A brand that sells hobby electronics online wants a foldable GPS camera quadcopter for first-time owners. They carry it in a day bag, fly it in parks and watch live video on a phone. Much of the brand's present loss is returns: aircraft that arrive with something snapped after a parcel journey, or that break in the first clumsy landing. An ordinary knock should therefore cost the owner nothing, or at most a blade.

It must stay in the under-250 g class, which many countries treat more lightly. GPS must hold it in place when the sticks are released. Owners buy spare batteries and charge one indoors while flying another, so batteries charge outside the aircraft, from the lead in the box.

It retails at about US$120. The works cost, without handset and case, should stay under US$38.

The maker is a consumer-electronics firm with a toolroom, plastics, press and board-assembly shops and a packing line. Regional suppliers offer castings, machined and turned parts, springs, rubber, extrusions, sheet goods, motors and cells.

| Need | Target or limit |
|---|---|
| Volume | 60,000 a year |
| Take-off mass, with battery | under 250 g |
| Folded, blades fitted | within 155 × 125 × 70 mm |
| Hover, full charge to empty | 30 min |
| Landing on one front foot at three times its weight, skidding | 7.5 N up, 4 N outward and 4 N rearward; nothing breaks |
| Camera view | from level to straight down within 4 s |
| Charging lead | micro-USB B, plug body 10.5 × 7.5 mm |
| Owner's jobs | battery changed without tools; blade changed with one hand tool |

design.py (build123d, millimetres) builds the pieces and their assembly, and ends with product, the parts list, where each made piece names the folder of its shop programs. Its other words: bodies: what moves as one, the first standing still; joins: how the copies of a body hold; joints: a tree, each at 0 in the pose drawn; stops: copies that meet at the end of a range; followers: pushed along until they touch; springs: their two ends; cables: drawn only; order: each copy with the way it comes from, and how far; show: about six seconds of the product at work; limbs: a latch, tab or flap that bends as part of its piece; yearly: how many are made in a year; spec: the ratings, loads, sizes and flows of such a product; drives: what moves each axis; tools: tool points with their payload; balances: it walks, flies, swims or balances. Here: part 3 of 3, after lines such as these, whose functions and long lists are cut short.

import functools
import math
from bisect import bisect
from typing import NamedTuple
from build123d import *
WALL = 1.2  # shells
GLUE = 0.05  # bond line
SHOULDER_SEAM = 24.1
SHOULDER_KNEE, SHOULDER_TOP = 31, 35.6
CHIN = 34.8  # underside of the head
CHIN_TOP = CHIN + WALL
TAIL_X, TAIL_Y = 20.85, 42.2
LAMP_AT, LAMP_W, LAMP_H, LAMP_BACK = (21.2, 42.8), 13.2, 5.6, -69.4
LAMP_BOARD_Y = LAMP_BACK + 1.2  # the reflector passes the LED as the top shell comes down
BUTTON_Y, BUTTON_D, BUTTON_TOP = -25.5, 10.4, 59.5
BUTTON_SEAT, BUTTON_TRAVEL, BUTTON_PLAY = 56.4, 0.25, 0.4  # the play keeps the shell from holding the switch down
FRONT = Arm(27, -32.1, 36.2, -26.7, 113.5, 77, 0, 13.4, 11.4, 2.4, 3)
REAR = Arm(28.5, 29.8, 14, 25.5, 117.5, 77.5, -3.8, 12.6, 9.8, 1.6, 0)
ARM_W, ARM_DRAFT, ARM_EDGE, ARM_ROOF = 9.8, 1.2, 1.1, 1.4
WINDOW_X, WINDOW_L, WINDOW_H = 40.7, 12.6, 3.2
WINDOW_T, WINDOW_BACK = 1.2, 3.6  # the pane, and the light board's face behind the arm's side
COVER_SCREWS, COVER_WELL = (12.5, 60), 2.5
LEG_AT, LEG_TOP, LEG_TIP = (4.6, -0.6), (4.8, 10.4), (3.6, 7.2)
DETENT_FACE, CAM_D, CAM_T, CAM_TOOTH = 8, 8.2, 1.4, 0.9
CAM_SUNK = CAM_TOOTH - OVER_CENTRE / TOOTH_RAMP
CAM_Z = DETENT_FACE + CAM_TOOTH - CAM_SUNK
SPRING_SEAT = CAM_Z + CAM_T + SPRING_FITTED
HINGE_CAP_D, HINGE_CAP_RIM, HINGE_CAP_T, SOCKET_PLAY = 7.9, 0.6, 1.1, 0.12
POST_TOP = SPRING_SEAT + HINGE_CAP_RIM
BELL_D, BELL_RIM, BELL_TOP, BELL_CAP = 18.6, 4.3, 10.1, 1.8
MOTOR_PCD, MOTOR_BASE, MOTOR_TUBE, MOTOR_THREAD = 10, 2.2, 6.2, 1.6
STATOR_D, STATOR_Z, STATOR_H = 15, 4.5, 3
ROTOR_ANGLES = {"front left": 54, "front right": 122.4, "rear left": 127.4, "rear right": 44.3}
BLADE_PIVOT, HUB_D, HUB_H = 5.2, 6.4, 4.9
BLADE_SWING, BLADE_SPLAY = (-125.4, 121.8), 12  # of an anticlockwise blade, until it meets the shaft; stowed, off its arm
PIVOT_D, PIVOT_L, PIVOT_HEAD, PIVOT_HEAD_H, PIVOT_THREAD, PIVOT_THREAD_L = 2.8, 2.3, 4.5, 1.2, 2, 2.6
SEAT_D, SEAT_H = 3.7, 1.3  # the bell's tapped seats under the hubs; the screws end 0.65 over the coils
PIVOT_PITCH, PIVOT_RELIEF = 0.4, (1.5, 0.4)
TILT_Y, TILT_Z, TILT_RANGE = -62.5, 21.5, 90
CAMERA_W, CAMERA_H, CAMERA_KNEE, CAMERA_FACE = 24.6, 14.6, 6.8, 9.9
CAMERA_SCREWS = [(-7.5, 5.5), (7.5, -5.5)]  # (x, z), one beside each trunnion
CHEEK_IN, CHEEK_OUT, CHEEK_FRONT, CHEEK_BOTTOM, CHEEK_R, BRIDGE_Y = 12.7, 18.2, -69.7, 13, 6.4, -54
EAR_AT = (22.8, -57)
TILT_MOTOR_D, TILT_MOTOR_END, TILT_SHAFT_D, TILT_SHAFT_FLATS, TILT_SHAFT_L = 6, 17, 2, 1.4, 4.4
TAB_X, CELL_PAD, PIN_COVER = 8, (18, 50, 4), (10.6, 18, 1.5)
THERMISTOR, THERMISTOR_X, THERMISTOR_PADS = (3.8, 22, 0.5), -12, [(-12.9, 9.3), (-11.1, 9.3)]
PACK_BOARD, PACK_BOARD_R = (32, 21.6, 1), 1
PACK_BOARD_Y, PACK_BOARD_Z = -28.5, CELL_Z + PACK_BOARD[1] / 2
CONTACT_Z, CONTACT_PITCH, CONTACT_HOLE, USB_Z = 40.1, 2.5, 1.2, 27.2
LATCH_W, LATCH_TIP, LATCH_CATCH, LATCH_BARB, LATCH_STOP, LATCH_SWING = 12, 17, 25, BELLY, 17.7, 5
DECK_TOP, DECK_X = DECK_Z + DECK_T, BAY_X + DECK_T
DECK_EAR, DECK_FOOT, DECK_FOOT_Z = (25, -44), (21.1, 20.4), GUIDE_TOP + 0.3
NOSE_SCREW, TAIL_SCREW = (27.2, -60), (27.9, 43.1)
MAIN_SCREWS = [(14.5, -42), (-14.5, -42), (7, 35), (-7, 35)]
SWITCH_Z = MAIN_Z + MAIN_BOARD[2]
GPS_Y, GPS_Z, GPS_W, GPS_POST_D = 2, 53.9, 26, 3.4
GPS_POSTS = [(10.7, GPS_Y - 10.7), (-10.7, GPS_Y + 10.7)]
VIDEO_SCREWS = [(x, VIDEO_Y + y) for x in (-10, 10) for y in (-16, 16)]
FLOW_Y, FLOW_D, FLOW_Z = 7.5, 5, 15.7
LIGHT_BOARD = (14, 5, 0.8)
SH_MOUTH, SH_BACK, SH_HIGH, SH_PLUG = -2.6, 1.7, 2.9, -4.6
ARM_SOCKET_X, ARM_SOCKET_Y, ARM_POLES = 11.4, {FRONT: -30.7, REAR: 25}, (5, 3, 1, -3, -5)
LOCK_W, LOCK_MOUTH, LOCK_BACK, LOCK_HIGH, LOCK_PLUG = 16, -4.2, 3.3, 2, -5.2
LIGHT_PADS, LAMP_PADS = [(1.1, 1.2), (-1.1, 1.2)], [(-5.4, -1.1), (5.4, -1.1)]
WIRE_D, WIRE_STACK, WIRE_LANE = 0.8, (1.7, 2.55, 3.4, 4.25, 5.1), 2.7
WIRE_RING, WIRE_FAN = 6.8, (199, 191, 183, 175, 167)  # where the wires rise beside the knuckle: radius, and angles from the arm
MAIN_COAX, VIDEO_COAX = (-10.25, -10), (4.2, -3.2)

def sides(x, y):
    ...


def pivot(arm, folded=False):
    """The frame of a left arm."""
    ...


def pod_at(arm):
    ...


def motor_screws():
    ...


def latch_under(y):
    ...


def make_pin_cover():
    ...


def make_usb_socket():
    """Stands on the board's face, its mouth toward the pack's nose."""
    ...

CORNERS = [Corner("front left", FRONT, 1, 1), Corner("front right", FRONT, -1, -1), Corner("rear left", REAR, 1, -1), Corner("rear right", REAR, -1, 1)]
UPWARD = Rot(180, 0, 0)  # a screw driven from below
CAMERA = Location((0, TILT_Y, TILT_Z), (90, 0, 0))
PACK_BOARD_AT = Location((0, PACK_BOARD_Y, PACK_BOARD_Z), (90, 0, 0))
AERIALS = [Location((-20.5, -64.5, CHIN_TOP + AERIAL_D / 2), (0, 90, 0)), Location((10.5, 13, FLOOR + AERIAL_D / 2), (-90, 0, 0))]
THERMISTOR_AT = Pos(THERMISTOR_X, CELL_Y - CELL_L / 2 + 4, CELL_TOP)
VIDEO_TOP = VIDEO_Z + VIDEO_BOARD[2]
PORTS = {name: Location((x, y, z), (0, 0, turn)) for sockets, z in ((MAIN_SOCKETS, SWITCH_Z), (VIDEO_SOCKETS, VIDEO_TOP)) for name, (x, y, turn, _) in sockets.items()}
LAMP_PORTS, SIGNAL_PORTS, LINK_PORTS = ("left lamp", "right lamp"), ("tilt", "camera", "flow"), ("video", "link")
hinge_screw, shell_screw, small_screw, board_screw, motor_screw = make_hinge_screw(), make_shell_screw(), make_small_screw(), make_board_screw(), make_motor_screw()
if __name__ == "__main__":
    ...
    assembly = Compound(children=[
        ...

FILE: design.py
        PACK_BOARD_AT * Pos(0, USB_Z - PACK_BOARD_Z, PACK_BOARD[2]) * make_usb_socket(),  # USB socket-1
        PACK_BOARD_AT * Pos(0, 0.5, -PIN_COVER[2]) * make_pin_cover(),  # Pin cover-1
        *[c.at(z=POST_TOP + HINGE_CAP_T) * hinge_screw for c in CORNERS],  # Hinge screw
        *[Pos(x, y, CHIN) * UPWARD * shell_screw for x, y in sides(*NOSE_SCREW)],  # Shell screw
        *[Pos(x, y, SHOULDER_SEAM - WALL) * UPWARD * shell_screw for x, y in sides(*TAIL_SCREW)],  # Shell screw
        *[c.at(x, c.arm.jog, COVER_WELL - WALL + 0.1) * UPWARD * small_screw for c in CORNERS for x in COVER_SCREWS],  # Cover screw
        *[c.motor * Pos(x, y, -WALL) * UPWARD * motor_screw for c in CORNERS for x, y in motor_screws()],  # Motor screw
        *[Pos(x, y, DECK_TOP) * small_screw for x, y in sides(*DECK_EAR)],  # Deck screw
        *[Pos(x, y, DECK_FOOT_Z + WALL) * small_screw for x, y in sides(*DECK_FOOT)],  # Deck screw
        *[Pos(x, y, SWITCH_Z) * board_screw for x, y in MAIN_SCREWS],  # Board screw
        *[Pos(x, y, VIDEO_TOP) * board_screw for x, y in VIDEO_SCREWS],  # Board screw
        *[Pos(x, y, GPS_Z + 0.8) * board_screw for x, y in GPS_POSTS],  # Board screw
        *[Pos(x, y, CHIN - WALL) * UPWARD * small_screw for x, y in sides(*EAR_AT)],  # Camera screw
        *[CAMERA * Pos(x, z, -WALL) * UPWARD * small_screw for x, z in CAMERA_SCREWS],  # Camera screw
    ])


# ---------------------------------------------------------------- product
GREY, DARK = "#b9babc plastic", "#2b2c2e plastic"
MOTOR = "brushless outrunner motor 1503, 2700 KV, 7.4 V 4 A, shaft 2, two M1.6 mounting holes, two M2 blade seats"
TILT = "stepper gear motor 6 mm, planetary 136:1, 3.3 V 0.15 A"
SWITCH = "tactile switch 6 x 6 x 5, surface mount, 1.6 N"
CAMERA_UNIT = "camera module 1080p with 120 degree lens and flex lead, 3.3 V 0.3 W"
GPS_UNIT = "GPS and GLONASS module with compass and 18 mm patch antenna, 3.3 V 0.1 W"


def made(name, material="ABS", finish=GREY, folder=None, **more):
    return {name: {"folder": folder or name.lower().replace(" ", "_"), "material": material, "finish": finish, **more}}


def bought(name, sold_as, material, finish, grams, **more):
    return {name: {"bought": sold_as, "material": material, "finish": finish, "grams": grams, **more}}


def tapped(d, pitch, places, z0, z1):
    return [{"male": False, "d": d, "pitch": pitch, "from": [x, y, z0], "to": [x, y, z1]} for x, y in places]


def copies(name, *numbers):
    return [f"{name}-{n}" for n in numbers]


def spot(place):
    return [round(v, 3) for v in place.position]


def put(*names, way=(0, 0, 1), travel=30):
    return {"put": list(names), "from": [round(v, 4) for v in way], "travel": travel}


def plug_in(names, way):
    return {"put": names, "path": [[0, 3.3 * way, 0], [0, 0, 45]]}


def way_of(place, *way):
    return tuple((place * Pos(*way)).position - place.position)


BELOW = (0, 0, -1)
pieces = {
    **made("Lower body", "PC-ABS"), **made("Top shell"), **made("Deck"), **made("Power button"),
    **made("Nose band", "PC", "black plastic"), **made("Reflector", finish="chrome"), **made("Headlamp lens", "PC", "clear"),
    **{k: v for c in CORNERS for part, plastic in (("arm", "PC-ABS"), ("cover", "ABS")) for k, v in made(f"{c.name.capitalize()} {part}", plastic).items()},
    **made("Front light window", "PC", "#2fb4ff plastic", "light_window"), **made("Rear light window", "PC", "#ff4a4a plastic", "light_window"),
    **made("Detent cam", "acetal (POM)", "white plastic"), **made("Detent spring", "spring steel", "steel"), **made("Hinge cap", "PC-ABS"),
    **bought("Thrust washer", "PTFE washer 7 x 10 x 0.2", "PTFE", "white plastic", 0.02),
    **made("Blade A", "PA6-GF30", DARK), **made("Blade B", "PA6-GF30", DARK),
    **made("Blade screw", "bolt steel 23MnB4", "blackened steel",
           threads=[{"male": True, "d": PIVOT_THREAD, "pitch": PIVOT_PITCH, "from": [0, 0, -PIVOT_RELIEF[1]], "to": [0, 0, -PIVOT_THREAD_L]}]),
    **made("Camera bracket"), **made("Cheek cap"), **made("Camera front"), **made("Camera back"), **made("Faceplate", "PC", "black plastic"),
    **made("Battery tray"), **made("Battery lid"), **made("Tail cap"), **made("Cell pad", "foam", "black foam"), **made("Pin cover", "foam", "black foam"),
    **made("Heat spreader", "aluminium 1050-H14", "aluminium"), **made("Thermal pad", "silicone", "blue silicone"),
    **{k: v for name in ("Main", "Video", "Battery", "Headlamp", "Front light", "Rear light") for k, v in made(f"{name} board", "FR4", "green").items()},
    **bought("Motor base", MOTOR, "aluminium", "aluminium", 0.6, threads=tapped(MOTOR_THREAD, 0.35, motor_screws(), 0, MOTOR_BASE)),
    **bought("Motor stator", MOTOR, "silicon steel", "dark grey steel", 1.7),
    **bought("Motor winding", MOTOR, "copper", "copper", 1.5),
    **bought("Motor bearing", MOTOR, "bearing steel", "steel", 0.2),
    **bought("Motor bell", MOTOR, "aluminium and steel", "aluminium", 2.0, threads=tapped(PIVOT_THREAD, PIVOT_PITCH, sides(BLADE_PIVOT, 0), BELL_TOP + SEAT_H, BELL_TOP - BELL_CAP)),
    **bought("Motor magnets", MOTOR, "neodymium", "dark grey steel", 1.1),
    **bought("Motor shaft", MOTOR, "stainless steel", "steel", 0.4),
    **bought("Motor clip", MOTOR, "spring steel", "blackened steel", 0.03),
    **bought("Tilt motor", TILT, "steel", "steel", 1.7), **bought("Tilt shaft", TILT, "steel", "steel", 0.15),
    **bought("Camera module", CAMERA_UNIT, "LCP and FR4", "black plastic", 1.0), **bought("Camera lens", CAMERA_UNIT, "glass", "#3a3f9a plastic", 0.1),
    **bought("Flow camera", "optical flow camera module, 3.3 V 0.05 W", "LCP and FR4", "black plastic", 0.5),
    **bought("GPS module", GPS_UNIT, "FR4", "green plastic", 2.5), **bought("GPS patch", GPS_UNIT, "ceramic", "#d9b98c plastic", 3.5),
    **bought("Control aerial", "sleeve dipole antenna 2.4 GHz with coaxial lead", "brass", "brass", 0.8),
    **bought("Video aerial", "sleeve dipole antenna 5 GHz with coaxial lead", "brass", "brass", 0.5),
    **bought("Switch body", SWITCH, "pa6", "black plastic", 0.25), **bought("Switch plunger", SWITCH, "pom", "black plastic", 0.03),
    **bought("Cell", "lithium polymer pouch cell 943271, 3.7 V, 2200 mAh, 10C, tabs", "foil pouch, lithium polymer", "silver foil", 41),
    **bought("Cell thermistor", "NTC film thermistor 103JT, 10 kohm, with leads", "polyimide", "#c98a2b plastic", 0.06),
    **bought("Battery plug", "blade battery connector, 4 pole, 2.5 mm pitch, 8 A a pole, male", "nylon and plated brass", "black plastic", 1.2),
    **bought("Battery socket", "blade battery socket, 4 pole, 2.5 mm pitch, 8 A a pole", "nylon and plated bronze", "black plastic", 0.7),
    **bought("USB socket", "micro-USB B socket, upright, shell legs through the board", "stainless steel and nylon", "steel", 0.35),
    **{k: v for name, poles in (("Lamp", 2), ("Signal", 4), ("Link", 5), ("GPS", 6)) for k, v in (
        bought(f"{name} socket", f"JST SH side-entry socket SM0{poles}B-SRSS-TB, 1 A", "nylon and tinned bronze", "#efe8d2 plastic", 0.03 * poles + 0.04) |
        bought(f"{name} plug", f"JST SH crimp plug SHR-0{poles}V-S, 1 A", "pbt", "white plastic", 0.02 * poles + 0.02)).items()},
    **bought("Arm socket", "Molex Pico-Lock 2.0 header 205338-0006, 6 pole, 4 A a pole on 26 AWG", "nylon and gold-plated bronze", "black plastic", 0.25),
    **bought("Arm plug", "Molex Pico-Lock 2.0 crimp plug 205341-0206, 6 pole, keyed and latched", "nylon", "black plastic", 0.2),
    "Hinge screw": {"bought": "TAPPING 1.7x8"}, "Shell screw": {"bought": "TAPPING 1.7x6"}, "Board screw": {"bought": "TAPPING 1.4x4"},
    **{f"{name} screw": {"bought": "TAPPING 1.4x5"} for name in ("Cover", "Deck", "Camera")},
    "Motor screw": {"bought": "ISO7045 M1.6x3"},  # these and the blade screws carry a dry locking patch: a liquid locker would craze the pod
}

bodies = {
    "frame": ["Lower body-1"],
    "camera": ["Camera front-1", "Camera back-1", "Faceplate-1", "Camera module-1", "Camera lens-1", "Tilt shaft-1", *copies("Camera screw", 3, 4)],
    "battery": ["Battery tray-1", "Battery lid-1", "Tail cap-1", "Cell-1", "Cell-2", "Cell pad-1", "Cell thermistor-1", "Battery board-1", "Battery socket-1", "USB socket-1", "Pin cover-1"],
    "button": ["Power button-1", "Switch plunger-1"],
}
joins = [
    ["Power button-1", "Switch plunger-1", "rests"],  # and is captive under the shell by its flange
    ["Switch body-1", "Main board-1", "solder"], ["Battery plug-1", "Main board-1", "solder"], ["Battery socket-1", "Battery board-1", "solder"],
    ["USB socket-1", "Battery board-1", "solder"],
    ["Nose band-1", "Top shell-1", "glue"], ["Flow camera-1", "Lower body-1", "glue"], ["Tilt motor-1", "Cheek cap-1", "glue"], ["Tail cap-1", "Battery tray-1", "glue"],
    ["Faceplate-1", "Camera front-1", "glue"], ["Camera module-1", "Camera front-1", "glue"], ["Camera lens-1", "Camera module-1", "glue"],
    *([f"{a}-{n}", b.format(n), "glue"] for n in (1, 2) for a, b in (("Reflector", "Nose band-1"), ("Headlamp lens", "Reflector-{}"), ("Headlamp board", "Lower body-1"),
                                                                     ("Cheek cap", "Camera bracket-1"))),
    ["Battery lid-1", "Battery tray-1", "weld"],  # ultrasonic
    # The pads stick by their own backing; cells, thermistor and aerials by tape
    ["Thermal pad-1", "Heat spreader-1", "glue"], ["Cell pad-1", "Cell-2", "glue"], ["Cell thermistor-1", "Cell-2", "glue"], ["Pin cover-1", "Battery board-1", "glue"],
    ["Cell-1", "Battery tray-1", "glue"], ["Cell-2", "Cell-1", "glue"], ["Control aerial-1", "Lower body-1", "glue"], ["Video aerial-1", "Lower body-1", "glue"],
]
SOCKETS = {"Main board-1": ["Lamp {}-1", "Lamp {}-2", "Signal {}-1", "Link {}-1", "GPS {}-1", *copies("Arm {}", 1, 2, 3, 4)],
           "Video board-1": ["Link {}-2", *copies("Signal {}", 2, 3)]}
main_sockets, video_sockets, main_plugs, video_plugs = ([name.format(part) for name in names] for part in ("socket", "plug") for names in SOCKETS.values())
joins += [join for board, names in SOCKETS.items() for name in names for join in ([name.format("socket"), board, "solder"], [name.format("plug"), name.format("socket"), "press"])]
joins += [[f"Cell-{n}", "Battery board-1", "solder"] for n in (1, 2)]

joints = [
    {"name": "camera tilt", "type": "hinge", "on": "frame", "moves": "camera", "at": spot(CAMERA), "axis": [1, 0, 0], "range": [0, TILT_RANGE]},
    {"name": "button", "type": "slide", "on": "frame", "moves": "button", "at": [0, BUTTON_Y, BUTTON_TOP], "axis": [0, 0, -1], "range": [0, BUTTON_TRAVEL],
     "holds_by": ["Switch plunger-1", "Switch body-1"]},
    {"name": "battery", "type": "slide", "on": "frame", "moves": "battery", "at": [0, 0, PACK_BOARD_Z], "axis": [0, 1, 0], "range": [0, 85], "comes_out": True,
     "after": {"latch": LATCH_SWING}, "holds_by": ["Tail cap-1", "Lower body-1"]},
]
drives = [{"joint": "camera tilt", "by": ["Tilt motor-1", "Tilt shaft-1"], "rated": 0.012, "peak": 0.02, "speed": 30}]
stops, followers, springs, arm_steps, blade_steps = [], [], [], [], []


def stowed(c):
    """The rotor across its arm and both blades swung in along it, as for folding."""
    turn = (c.heading + 90 + c.hand * BLADE_SPLAY - ROTOR_ANGLES[c.name] + 180) % 360 - 180
    return {f"{c.name} rotor": round(turn, 1), f"{c.name} blade 1": 90, f"{c.name} blade 2": -90}


def folds(arm, share):
    return {f"{c.name} fold": share * arm.fold for c in CORNERS if c.arm is arm}


def spun(turns):
    return {f"{c.name} rotor": 360 * turns * c.hand for c in CORNERS}


for n, c in enumerate(CORNERS, 1):
    title, end, k = c.name.capitalize(), c.name.split()[0].capitalize(), (n - 1) % 2 + 1
    shell, cover, light = f"{title} arm-1", f"{title} cover-1", [f"{end} light window-{k}", f"{end} light board-{k}"]
    standing = [f"Motor base-{n}", f"Motor stator-{n}", f"Motor winding-{n}", *copies("Motor bearing", 2 * n - 1, 2 * n)]
    turning = [f"Motor {part}-{n}" for part in ("bell", "magnets", "shaft", "clip")]
    motor_bolts, cover_bolts, pivots = copies("Motor screw", 2 * n - 1, 2 * n), copies("Cover screw", 2 * n - 1, 2 * n), copies("Blade screw", 2 * n - 1, 2 * n)
    blades = copies("Blade A" if c.hand > 0 else "Blade B", *((1, 2) if c.arm is FRONT else (3, 4)))
    bodies |= {f"{c.name} arm": [shell, cover, *light, *standing, *motor_bolts, *cover_bolts], f"{c.name} rotor": turning + pivots, f"{c.name} cam": [f"Detent cam-{n}"]}
    joins += [[light[1], light[0], "glue"], [light[0], shell, "glue"]]
    up, down = ([round(v, 5) for v in way_of(c.motor, 0, 0, z)] for z in (1, -1))
    first = {**stowed(c), **({} if c.arm is REAR else {**stowed(CORNERS[n + 1]), f"{CORNERS[n + 1].name} fold": REAR.fold})}
    joints += [
        {"name": f"{c.name} fold", "type": "hinge", "on": "frame", "moves": f"{c.name} arm", "at": spot(c.at()), "axis": [0, 0, c.hand], "range": [0, c.arm.fold],
         "after": first, "lifted": True, "holds_by": [f"Detent cam-{n}", shell]},
        {"name": f"{c.name} detent", "type": "slide", "on": "frame", "moves": f"{c.name} cam", "at": spot(c.at(z=CAM_Z)), "axis": [0, 0, 1], "range": [0, round(CAM_SUNK + 0.05, 2)]},
        {"name": f"{c.name} rotor", "type": "hinge", "on": f"{c.name} arm", "moves": f"{c.name} rotor", "at": spot(c.rotor), "axis": up},
    ]
    for i, (blade, place) in enumerate(zip(blades, c.pivots), 1):
        bodies[f"{c.name} blade {i}"] = [blade]
        joints.append({"name": f"{c.name} blade {i}", "type": "hinge", "on": f"{c.name} rotor", "moves": f"{c.name} blade {i}", "at": spot(place), "axis": up,
                       "range": sorted(c.hand * angle for angle in BLADE_SWING), "holds_by": "load"})  # flung straight by the spin
    drives.append({"joint": f"{c.name} rotor", "by": [standing[1], turning[0]], "rated": 0.007, "peak": 0.013, "speed": 84000})
    stops += [{"joint": f"{c.name} fold", "at": 0, "between": [shell, "Lower body-1"]},
              {"joint": f"{c.name} fold", "at": c.arm.fold, "between": [shell, "Lower body-1"]}]
    followers.append({"joint": f"{c.name} detent", "between": [f"Detent cam-{n}", shell], "toward": -1})
    springs.append({"copy": f"Detent spring-{n}", "from": [f"{c.name} cam", spot(c.at(z=CAM_Z + CAM_T))], "to": ["frame", spot(c.at(z=SPRING_SEAT))]})
    arm_steps.append({"group": f"{c.name} arm", "steps": [
        {"put": [shell]}, put(*standing, *turning, way=up), put(*motor_bolts, way=down),
        {"group": f"{c.name} light", "steps": [{"put": light[:1]}, put(light[1], way=way_of(c.window, 0, 1, 0))]}, put(f"@{c.name} light", way=BELOW),
        put(cover, way=BELOW), put(*cover_bolts, way=BELOW)]})
    blade_steps += [put(*blades, way=up), put(*pivots, way=up)]


def lead(d, colour, *points):
    """points: (body, frame, place, direction), the last two in that frame."""
    return {"d": d, "finish": f"{colour} plastic", "through": [[body, spot(frame * Pos(*at)), [round(v, 3) for v in Vector(way_of(frame, *way)).normalized()]] for body, frame, at, way in points]}


def fixed(at, way, side=1):
    return "frame", Location(), (side * at[0], *at[1:]), (side * way[0], *way[1:])


def into(port, pole=0):
    return "frame", PORTS[port], (pole, SH_PLUG, SH_HIGH / 2), (0, 1, 0)


def arm_lead(c, k):
    """Wires 0 to 2 feed the motor, 3 and 4 the light. They lie one above the other round the post, and rise outside the bay's walls to their plug."""
    arm, front, motor = c.arm, c.arm is FRONT, k < 3
    on_arm = lambda x, y, z, way: (f"{c.name} arm", c.at(), (x, c.hand * y, z), (way[0], c.hand * way[1], way[2]))
    (px, py), z, lane = pod_at(arm), WIRE_STACK[k], arm.jog - WIRE_LANE
    if motor:
        y = (1 - k) * 0.9
        on_motor = lambda x, z, way: (f"{c.name} arm", c.motor, (x, c.hand * y, z), way)
        points = [on_motor(-4.3, STATOR_Z - 1.2, (-0.3, 0, -1)), on_motor(-6.1, -1.1, (-1, 0, -1.1)), on_arm(px - 9.6, py + y, 2.1, (-1, 0, 0.1)),
                  on_arm(COVER_SCREWS[1] - 0.5, lane, z + 1.7, (-1, 0, 0.15)),
                  *(on_arm(WINDOW_X + x, arm.jog + 3, z + 0.1, (-1, 0, 0)) for x in (7, -7))]
    else:
        x, y = LIGHT_PADS[k - 3]
        back, high = arm.jog - ARM_W / 2 + WINDOW_BACK + LIGHT_BOARD[2], WALL + GLUE + LIGHT_BOARD[1] / 2 + y
        points = [on_arm(WINDOW_X + c.hand * x, back, high, (0, 1, 0)), on_arm(WINDOW_X + c.hand * x - 2.5, back + 2.5, high + (k - 3.5) * 0.7, (-1, 0, 0)),
                  on_arm(WINDOW_X - 12, arm.jog + 1.2, z + 1, (-1, -0.2, 0))]
    points += [on_arm(COVER_SCREWS[0], lane, z + 1.2, (-1, 0, -0.1)), on_arm(3, -3.25 if front else -4.3, z + 0.2, (-1, -0.15 if front else 0.3, -0.1)),
               on_arm(-1.85, -3.2, z, (-0.87, 0.5, 0)), on_arm(-5.2, -1.4, z, (-0.87, 0.5, 0))]
    fan = Rot(0, 0, WIRE_FAN[k]) * Pos(WIRE_RING, 0)
    points.append(on_arm(fan.position.X, fan.position.Y, WIRE_STACK[-1] + 2, (0, 0, 1)))
    y = c.poles[k]
    # The slack bows as far from the open arm's wire as from the folded one's
    half_way = (pivot(arm) * Rot(0, 0, (WIRE_FAN[k] + arm.fold / 2) * (1 if front else -1)) * Pos(WIRE_RING + 0.9, 0)).position
    if front:
        points.append(fixed((half_way.X, half_way.Y, DECK_TOP + 2.5 - 0.35 * k), (-0.4, 0.15 * k, 1), c.side))
    else:  # then up the channel between the bay's wall and the top shell
        points += [fixed((half_way.X, half_way.Y, SHOULDER_KNEE - 2), (-0.5, 0, 1), c.side),
                   fixed((DECK_X + 0.8, y + 7, SHOULDER_TOP - 0.6), (-0.1, -0.5, 1), c.side), fixed((DECK_X + 0.6, y + 0.5, DECK_TOP + 1.2), (0, -0.3, 1), c.side)]
    points.append(fixed((ARM_SOCKET_X - LOCK_PLUG, y, SWITCH_Z + LOCK_HIGH / 2), (-1, 0, 0), c.side))
    return lead(WIRE_D, ("red", "black", "white", "orange", "blue")[k], *points)


def lamp_lead(side, k):
    """From the board's back to its plug."""
    x, y = LAMP_PADS[k]
    at = (side * LAMP_AT[0] + x, LAMP_BOARD_Y + LIGHT_BOARD[2], LAMP_AT[1] + y)
    bend = fixed((side * at[0] * 0.55 + 6.5, -61.5, 47.5), (-0.5 if side * x > 0 else -0.2, 0.6, 0.7), side)
    return lead(0.6, ("red", "black")[k], fixed(at, (0, 1, 0)), bend, into(LAMP_PORTS[side < 0], k - 0.5))


def thermistor_lead(k):
    x, y = THERMISTOR_PADS[k]
    return lead(0.4, "black", ("battery", THERMISTOR_AT, (x - THERMISTOR_X, 0, THERMISTOR[2] / 2), (0, -1, 0)), ("battery", PACK_BOARD_AT, (x, y, 0), (0, 0, 1)))


def out_of(port, pole=0):
    return (*into(port, pole)[:3], (0, -1, 0))


def cores(count):
    """Each core of a flat lead: its place across the plug, and its colour."""
    return [(k - (count - 1) / 2, ("red", "black", "yellow", "white", "green", "blue")[k]) for k in range(count)]


# Rails: VBAT, 7.4 V, 4.3 A in hover and 13 A peak, from the two cells through the battery board's 20 A fuse and protection and the blade plug to the main board's planes.
#   VSW, 7.4 V 0.6 A, from VBAT through a 2 A fuse and the latch that the power button works. The lights hang behind a 0.2 A resettable fuse, the video board behind one of 0.75 A.
#   3.3 V, 0.5 A on the main board and 0.7 A on the video board, stepped down from VSW.
# Each rotor motor: a controller, a gate driver with dead time and three half bridges on the main board; three 26 AWG wires through its arm. It is sensed by back EMF and has no brake.
#   Hover takes 9,000 rpm, 6 mN m and 1.9 A; at the throttle's limit, 14,000 rpm, 13 mN m and 3.9 A, the four lift 540 g.
# Arm lights and headlamps: one low-side switch; two 26 AWG wires in each arm, two of 30 AWG to each lamp. Tilt stepper: four half bridges on 3.3 V, 0.15 A a coil; a flat four-core lead.
#   It finds its zero against the bracket's bridge, past straight down, and is off at rest, when its gearing holds the camera.
# GPS and compass: 3.3 V, UART and I2C; a flat six-core lead. Inertial sensor, barometer and 2.4 GHz radio with its amplifier lie on the main board; a coax leads to the aerial in the chin.
# Video board: supply and UART from the main board, by five cores. It feeds the camera (3.3 V, USB) and the flow camera (3.3 V, UART) by four-core leads, and the belly's aerial by a coax.
# There is no stop button or fan: the latch drops the gate drivers' supply, and resistors hold every gate shut, as they do while a controller is in reset.
CHEEK_X = (CHEEK_IN + CHEEK_OUT) / 2
cables = [
    *(arm_lead(c, k) for c in CORNERS for k in range(5)),
    *(lamp_lead(side, k) for side in (1, -1) for k in range(2)),
    *(thermistor_lead(k) for k in range(2)),
    lead(0.5, "orange", fixed((CHEEK_X, TILT_Y, TILT_Z + TILT_MOTOR_D / 2 + 0.9), (0, 0, 1)), fixed((CHEEK_X, -59.5, CHIN_TOP), (0, 0, 1)),
         fixed((8, -58.5, 46), (-0.6, 0.1, 0.8)), into("tilt")),
    lead(1, "black", ("camera", CAMERA, (-3.4, 0, 3.6), (-1, 0, -0.9)), ("camera", CAMERA, (-9.5, 0, 0.2), (-1, 0, -0.15)), fixed((-12, TILT_Y, TILT_Z), (-1, 0, 0)),
         fixed((-CHEEK_X, TILT_Y, TILT_Z + 3.6), (0, 0, 1)), fixed((-CHEEK_X, -58, CHIN_TOP), (0, 0.2, 1)),
         fixed((-13, -53.5, 41), (0.4, 1, 0)), fixed((-9, -48, 35), (0.25, 0.4, -1)), fixed((-4.8, -43, 23), (0.1, 0.1, -1)), into("camera")),
    *(lead(0.6, colour, out_of("link", x), fixed((3.8 + x, -42.8, 23), (0, -0.1, 1)), fixed((1 + x, -50, 38), (-0.3, -0.6, 1)), fixed((x - 4.3, -56.6, 47), (0, 0, 1)), into("video", x))
      for x, colour in cores(5)),
    *(lead(0.6, colour, fixed((-2 - x, FLOW_Y + 2.5, FLOW_Z + 1.6), (-0.1, -1, 0.6)), into("flow", x)) for x, colour in cores(4)),
    *(lead(0.6, colour, fixed((x, GPS_Y + 12.7, GPS_Z - 0.85), (0, 1, 0)), fixed((x, 20.5, 54.5), (0, 1, 0)), into("gps", x)) for x, colour in cores(6)),
    lead(0.8, "black", ("frame", AERIALS[0], (0, 0, 0), (-0.15, 0, -1)), fixed((-23.7, -61.6, 39.8), (0.1, 0.8, 0.8)), fixed((-18.5, -50, 51.5), (0.3, 1, 0.4)),
         fixed((-12, -38, 52.7), (0.2, 1, 0)), fixed((-10.5, -22, 52.4), (0, 1, 0)), fixed((*MAIN_COAX, SWITCH_Z + 1.65), (0, 1, -0.1))),
    lead(0.8, "black", ("frame", AERIALS[1], (0, 0, 0), (0, -0.1, -1)), fixed((7, 2, 18.4), (-0.4, -1, 0.35)), fixed((*VIDEO_COAX, VIDEO_TOP + 1.7), (-0.2, -1, -0.1))),
]

order = [
    {"put": ["Lower body-1"]},
    put("Heat spreader-1", "Flow camera-1", "Control aerial-1", "Video aerial-1", travel=45), put("Thermal pad-1", travel=45),
    {"group": "video board", "steps": [{"put": ["Video board-1"]}, put(*video_sockets)]},
    put("@video board", travel=45), put(*copies("Board screw", 5, 6, 7, 8), travel=45), plug_in(video_plugs[2:], 1),
    {"group": "camera", "steps": [{"put": ["Camera front-1"]}, put("Camera module-1", "Camera lens-1", way=(0, 1, 0)), put("Faceplate-1", way=(0, -1, 0)),
                                  put("Camera back-1", way=(0, 1, 0)), put(*copies("Camera screw", 3, 4), way=(0, 1, 0))]},
    {"group": "tilt drive", "steps": [{"put": ["Cheek cap-1"]}, put("Tilt motor-1", "Tilt shaft-1", way=(-1, 0, 0))]},
    {"group": "camera mount", "steps": [{"put": ["Camera bracket-1"]}, put("@camera", way=(0, -1, 0)), put("@tilt drive", way=(1, 0, 0)), put("Cheek cap-2", way=(-1, 0, 0))]},
    put("@camera mount", way=(0, -1, 0), travel=45), put(*copies("Camera screw", 1, 2), way=BELOW), plug_in(video_plugs[:2], -1),
    put(*copies("Headlamp board", 1, 2)), put(*copies("Thrust washer", 1, 2, 3, 4)),
    *arm_steps, *(put(f"@{c.name} arm", travel=60) for c in CORNERS[::-1]),
    *(put(*copies(name, 1, 2, 3, 4)) for name in ("Detent cam", "Detent spring", "Hinge cap", "Hinge screw")),  # the screw reaches its pilot over the free spring, and draws the cap down
    put("Deck-1"), put(*copies("Deck screw", 1, 2, 3, 4)),
    {"group": "main board", "steps": [{"put": ["Main board-1"]}, put("Switch body-1", "Switch plunger-1"), put(*main_sockets), put("Battery plug-1", way=BELOW)]},
    put("@main board"), put(*copies("Board screw", 1, 2, 3, 4)), plug_in(main_plugs[:5], -1),
    *({"put": main_plugs[first::2], "path": [[5.8 * side, 0, 0], [0, 0, 45]]} for first, side in ((5, 1), (6, -1))),
    put("GPS module-1", "GPS patch-1"), put(*copies("Board screw", 9, 10)), put("Power button-1"),
    {"group": "top", "steps": [{"put": ["Top shell-1"]}, put("Nose band-1", way=(0, -1, 0)), put(*copies("Reflector", 1, 2), way=(0, -1, 0)),
                               put(*copies("Headlamp lens", 1, 2), way=(0, -1, 0))]},
    put("@top", travel=50), put(*copies("Shell screw", 1, 2, 3, 4), way=BELOW, travel=50),
    *blade_steps,
    {"group": "battery board", "steps": [{"put": ["Battery board-1"]}, put("Battery socket-1", "USB socket-1", way=(0, -1, 0)), put("Pin cover-1", way=(0, 1, 0))]},
    # The tabs are soldered on the bench, the upper cell's first, so that each joint lies open from below
    {"group": "cells", "steps": [{"put": ["Cell-2"]}, put("@battery board", way=(0, -1, 0)), put("Cell-1", way=BELOW), put("Cell thermistor-1"), put("Cell pad-1")]},
    {"group": "battery", "steps": [{"put": ["Battery tray-1"]}, put("@cells"), put("Battery lid-1"), put("Tail cap-1", way=(0, 1, 0), travel=40)]},
    put("@battery", way=(0, 1, 0), travel=95),
]

LEG_FOOT = spot(CORNERS[0].at(*tuple(Vector(*pod_at(FRONT)) + Vector(*LEG_AT))[:2], -FRONT.z))
STOWED = {joint: angle for c in CORNERS for joint, angle in stowed(c).items()}

product = {
    "name": "Folding GPS camera quadcopter",
    "yearly": 60000,
    "pieces": pieces,
    "bodies": bodies,
    "joins": joins,
    "joints": joints,
    "drives": drives,
    "stops": stops,
    "followers": followers,
    "springs": springs,
    "limbs": [{"name": "latch", "of": "Tail cap-1", "box": [[-LATCH_W / 2 - 0.5, LATCH_TIP - 1, LATCH_BARB - 1], [LATCH_W / 2 + 0.5, TAIL_Y + 0.5, 17]],
               "at": [0, TAIL_Y + 0.5, latch_under(TAIL_Y) + WALL / 2], "axis": [-1, 0, 0], "range": [0, LATCH_SWING]}],
    "tools": [{"on": "Camera lens-1", "at": [0, TILT_Y - CAMERA_FACE, TILT_Z], "payload_kg": 0}],
    "balances": True,
    "cables": cables,
    "order": order,
    "show": [{"move": STOWED, "seconds": 0.5},
             *({"move": folds(arm, share), "seconds": 0.55} for arm, share in ((REAR, 1), (FRONT, 1), (FRONT, 0), (REAR, 0))),
             {"move": {"button": BUTTON_TRAVEL}, "seconds": 0.2}, {"move": {"button": 0}, "light": True, "seconds": 0.2},
             {"move": {**dict.fromkeys(STOWED, 0), **spun(1)}, "seconds": 0.6},
             {"move": {**spun(5), "camera tilt": TILT_RANGE}, "seconds": 1.4, "steady": True},
             {"move": {**spun(9), "camera tilt": 0}, "seconds": 1.4, "steady": True}],
    "spec": {"grams": 249, "volts": 7.4, "watts": 32, "run_hours": 0.5,  # in hover, until the pack is empty
             "loads": [*({"on": f"Motor base-{n}", "newtons": 1.4, "way": [0, 0, 1]} for n in (1, 3)),  # full thrust
                       *({"on": "Front left arm-1", "newtons": newtons, "way": way, "at": LEG_FOOT}  # a landing on one leg at three times the weight, skidding
                         for newtons, way in ((7.5, [0, 0, 1]), (4, [1, 0, 0]), (4, [0, 1, 0])))]},
}
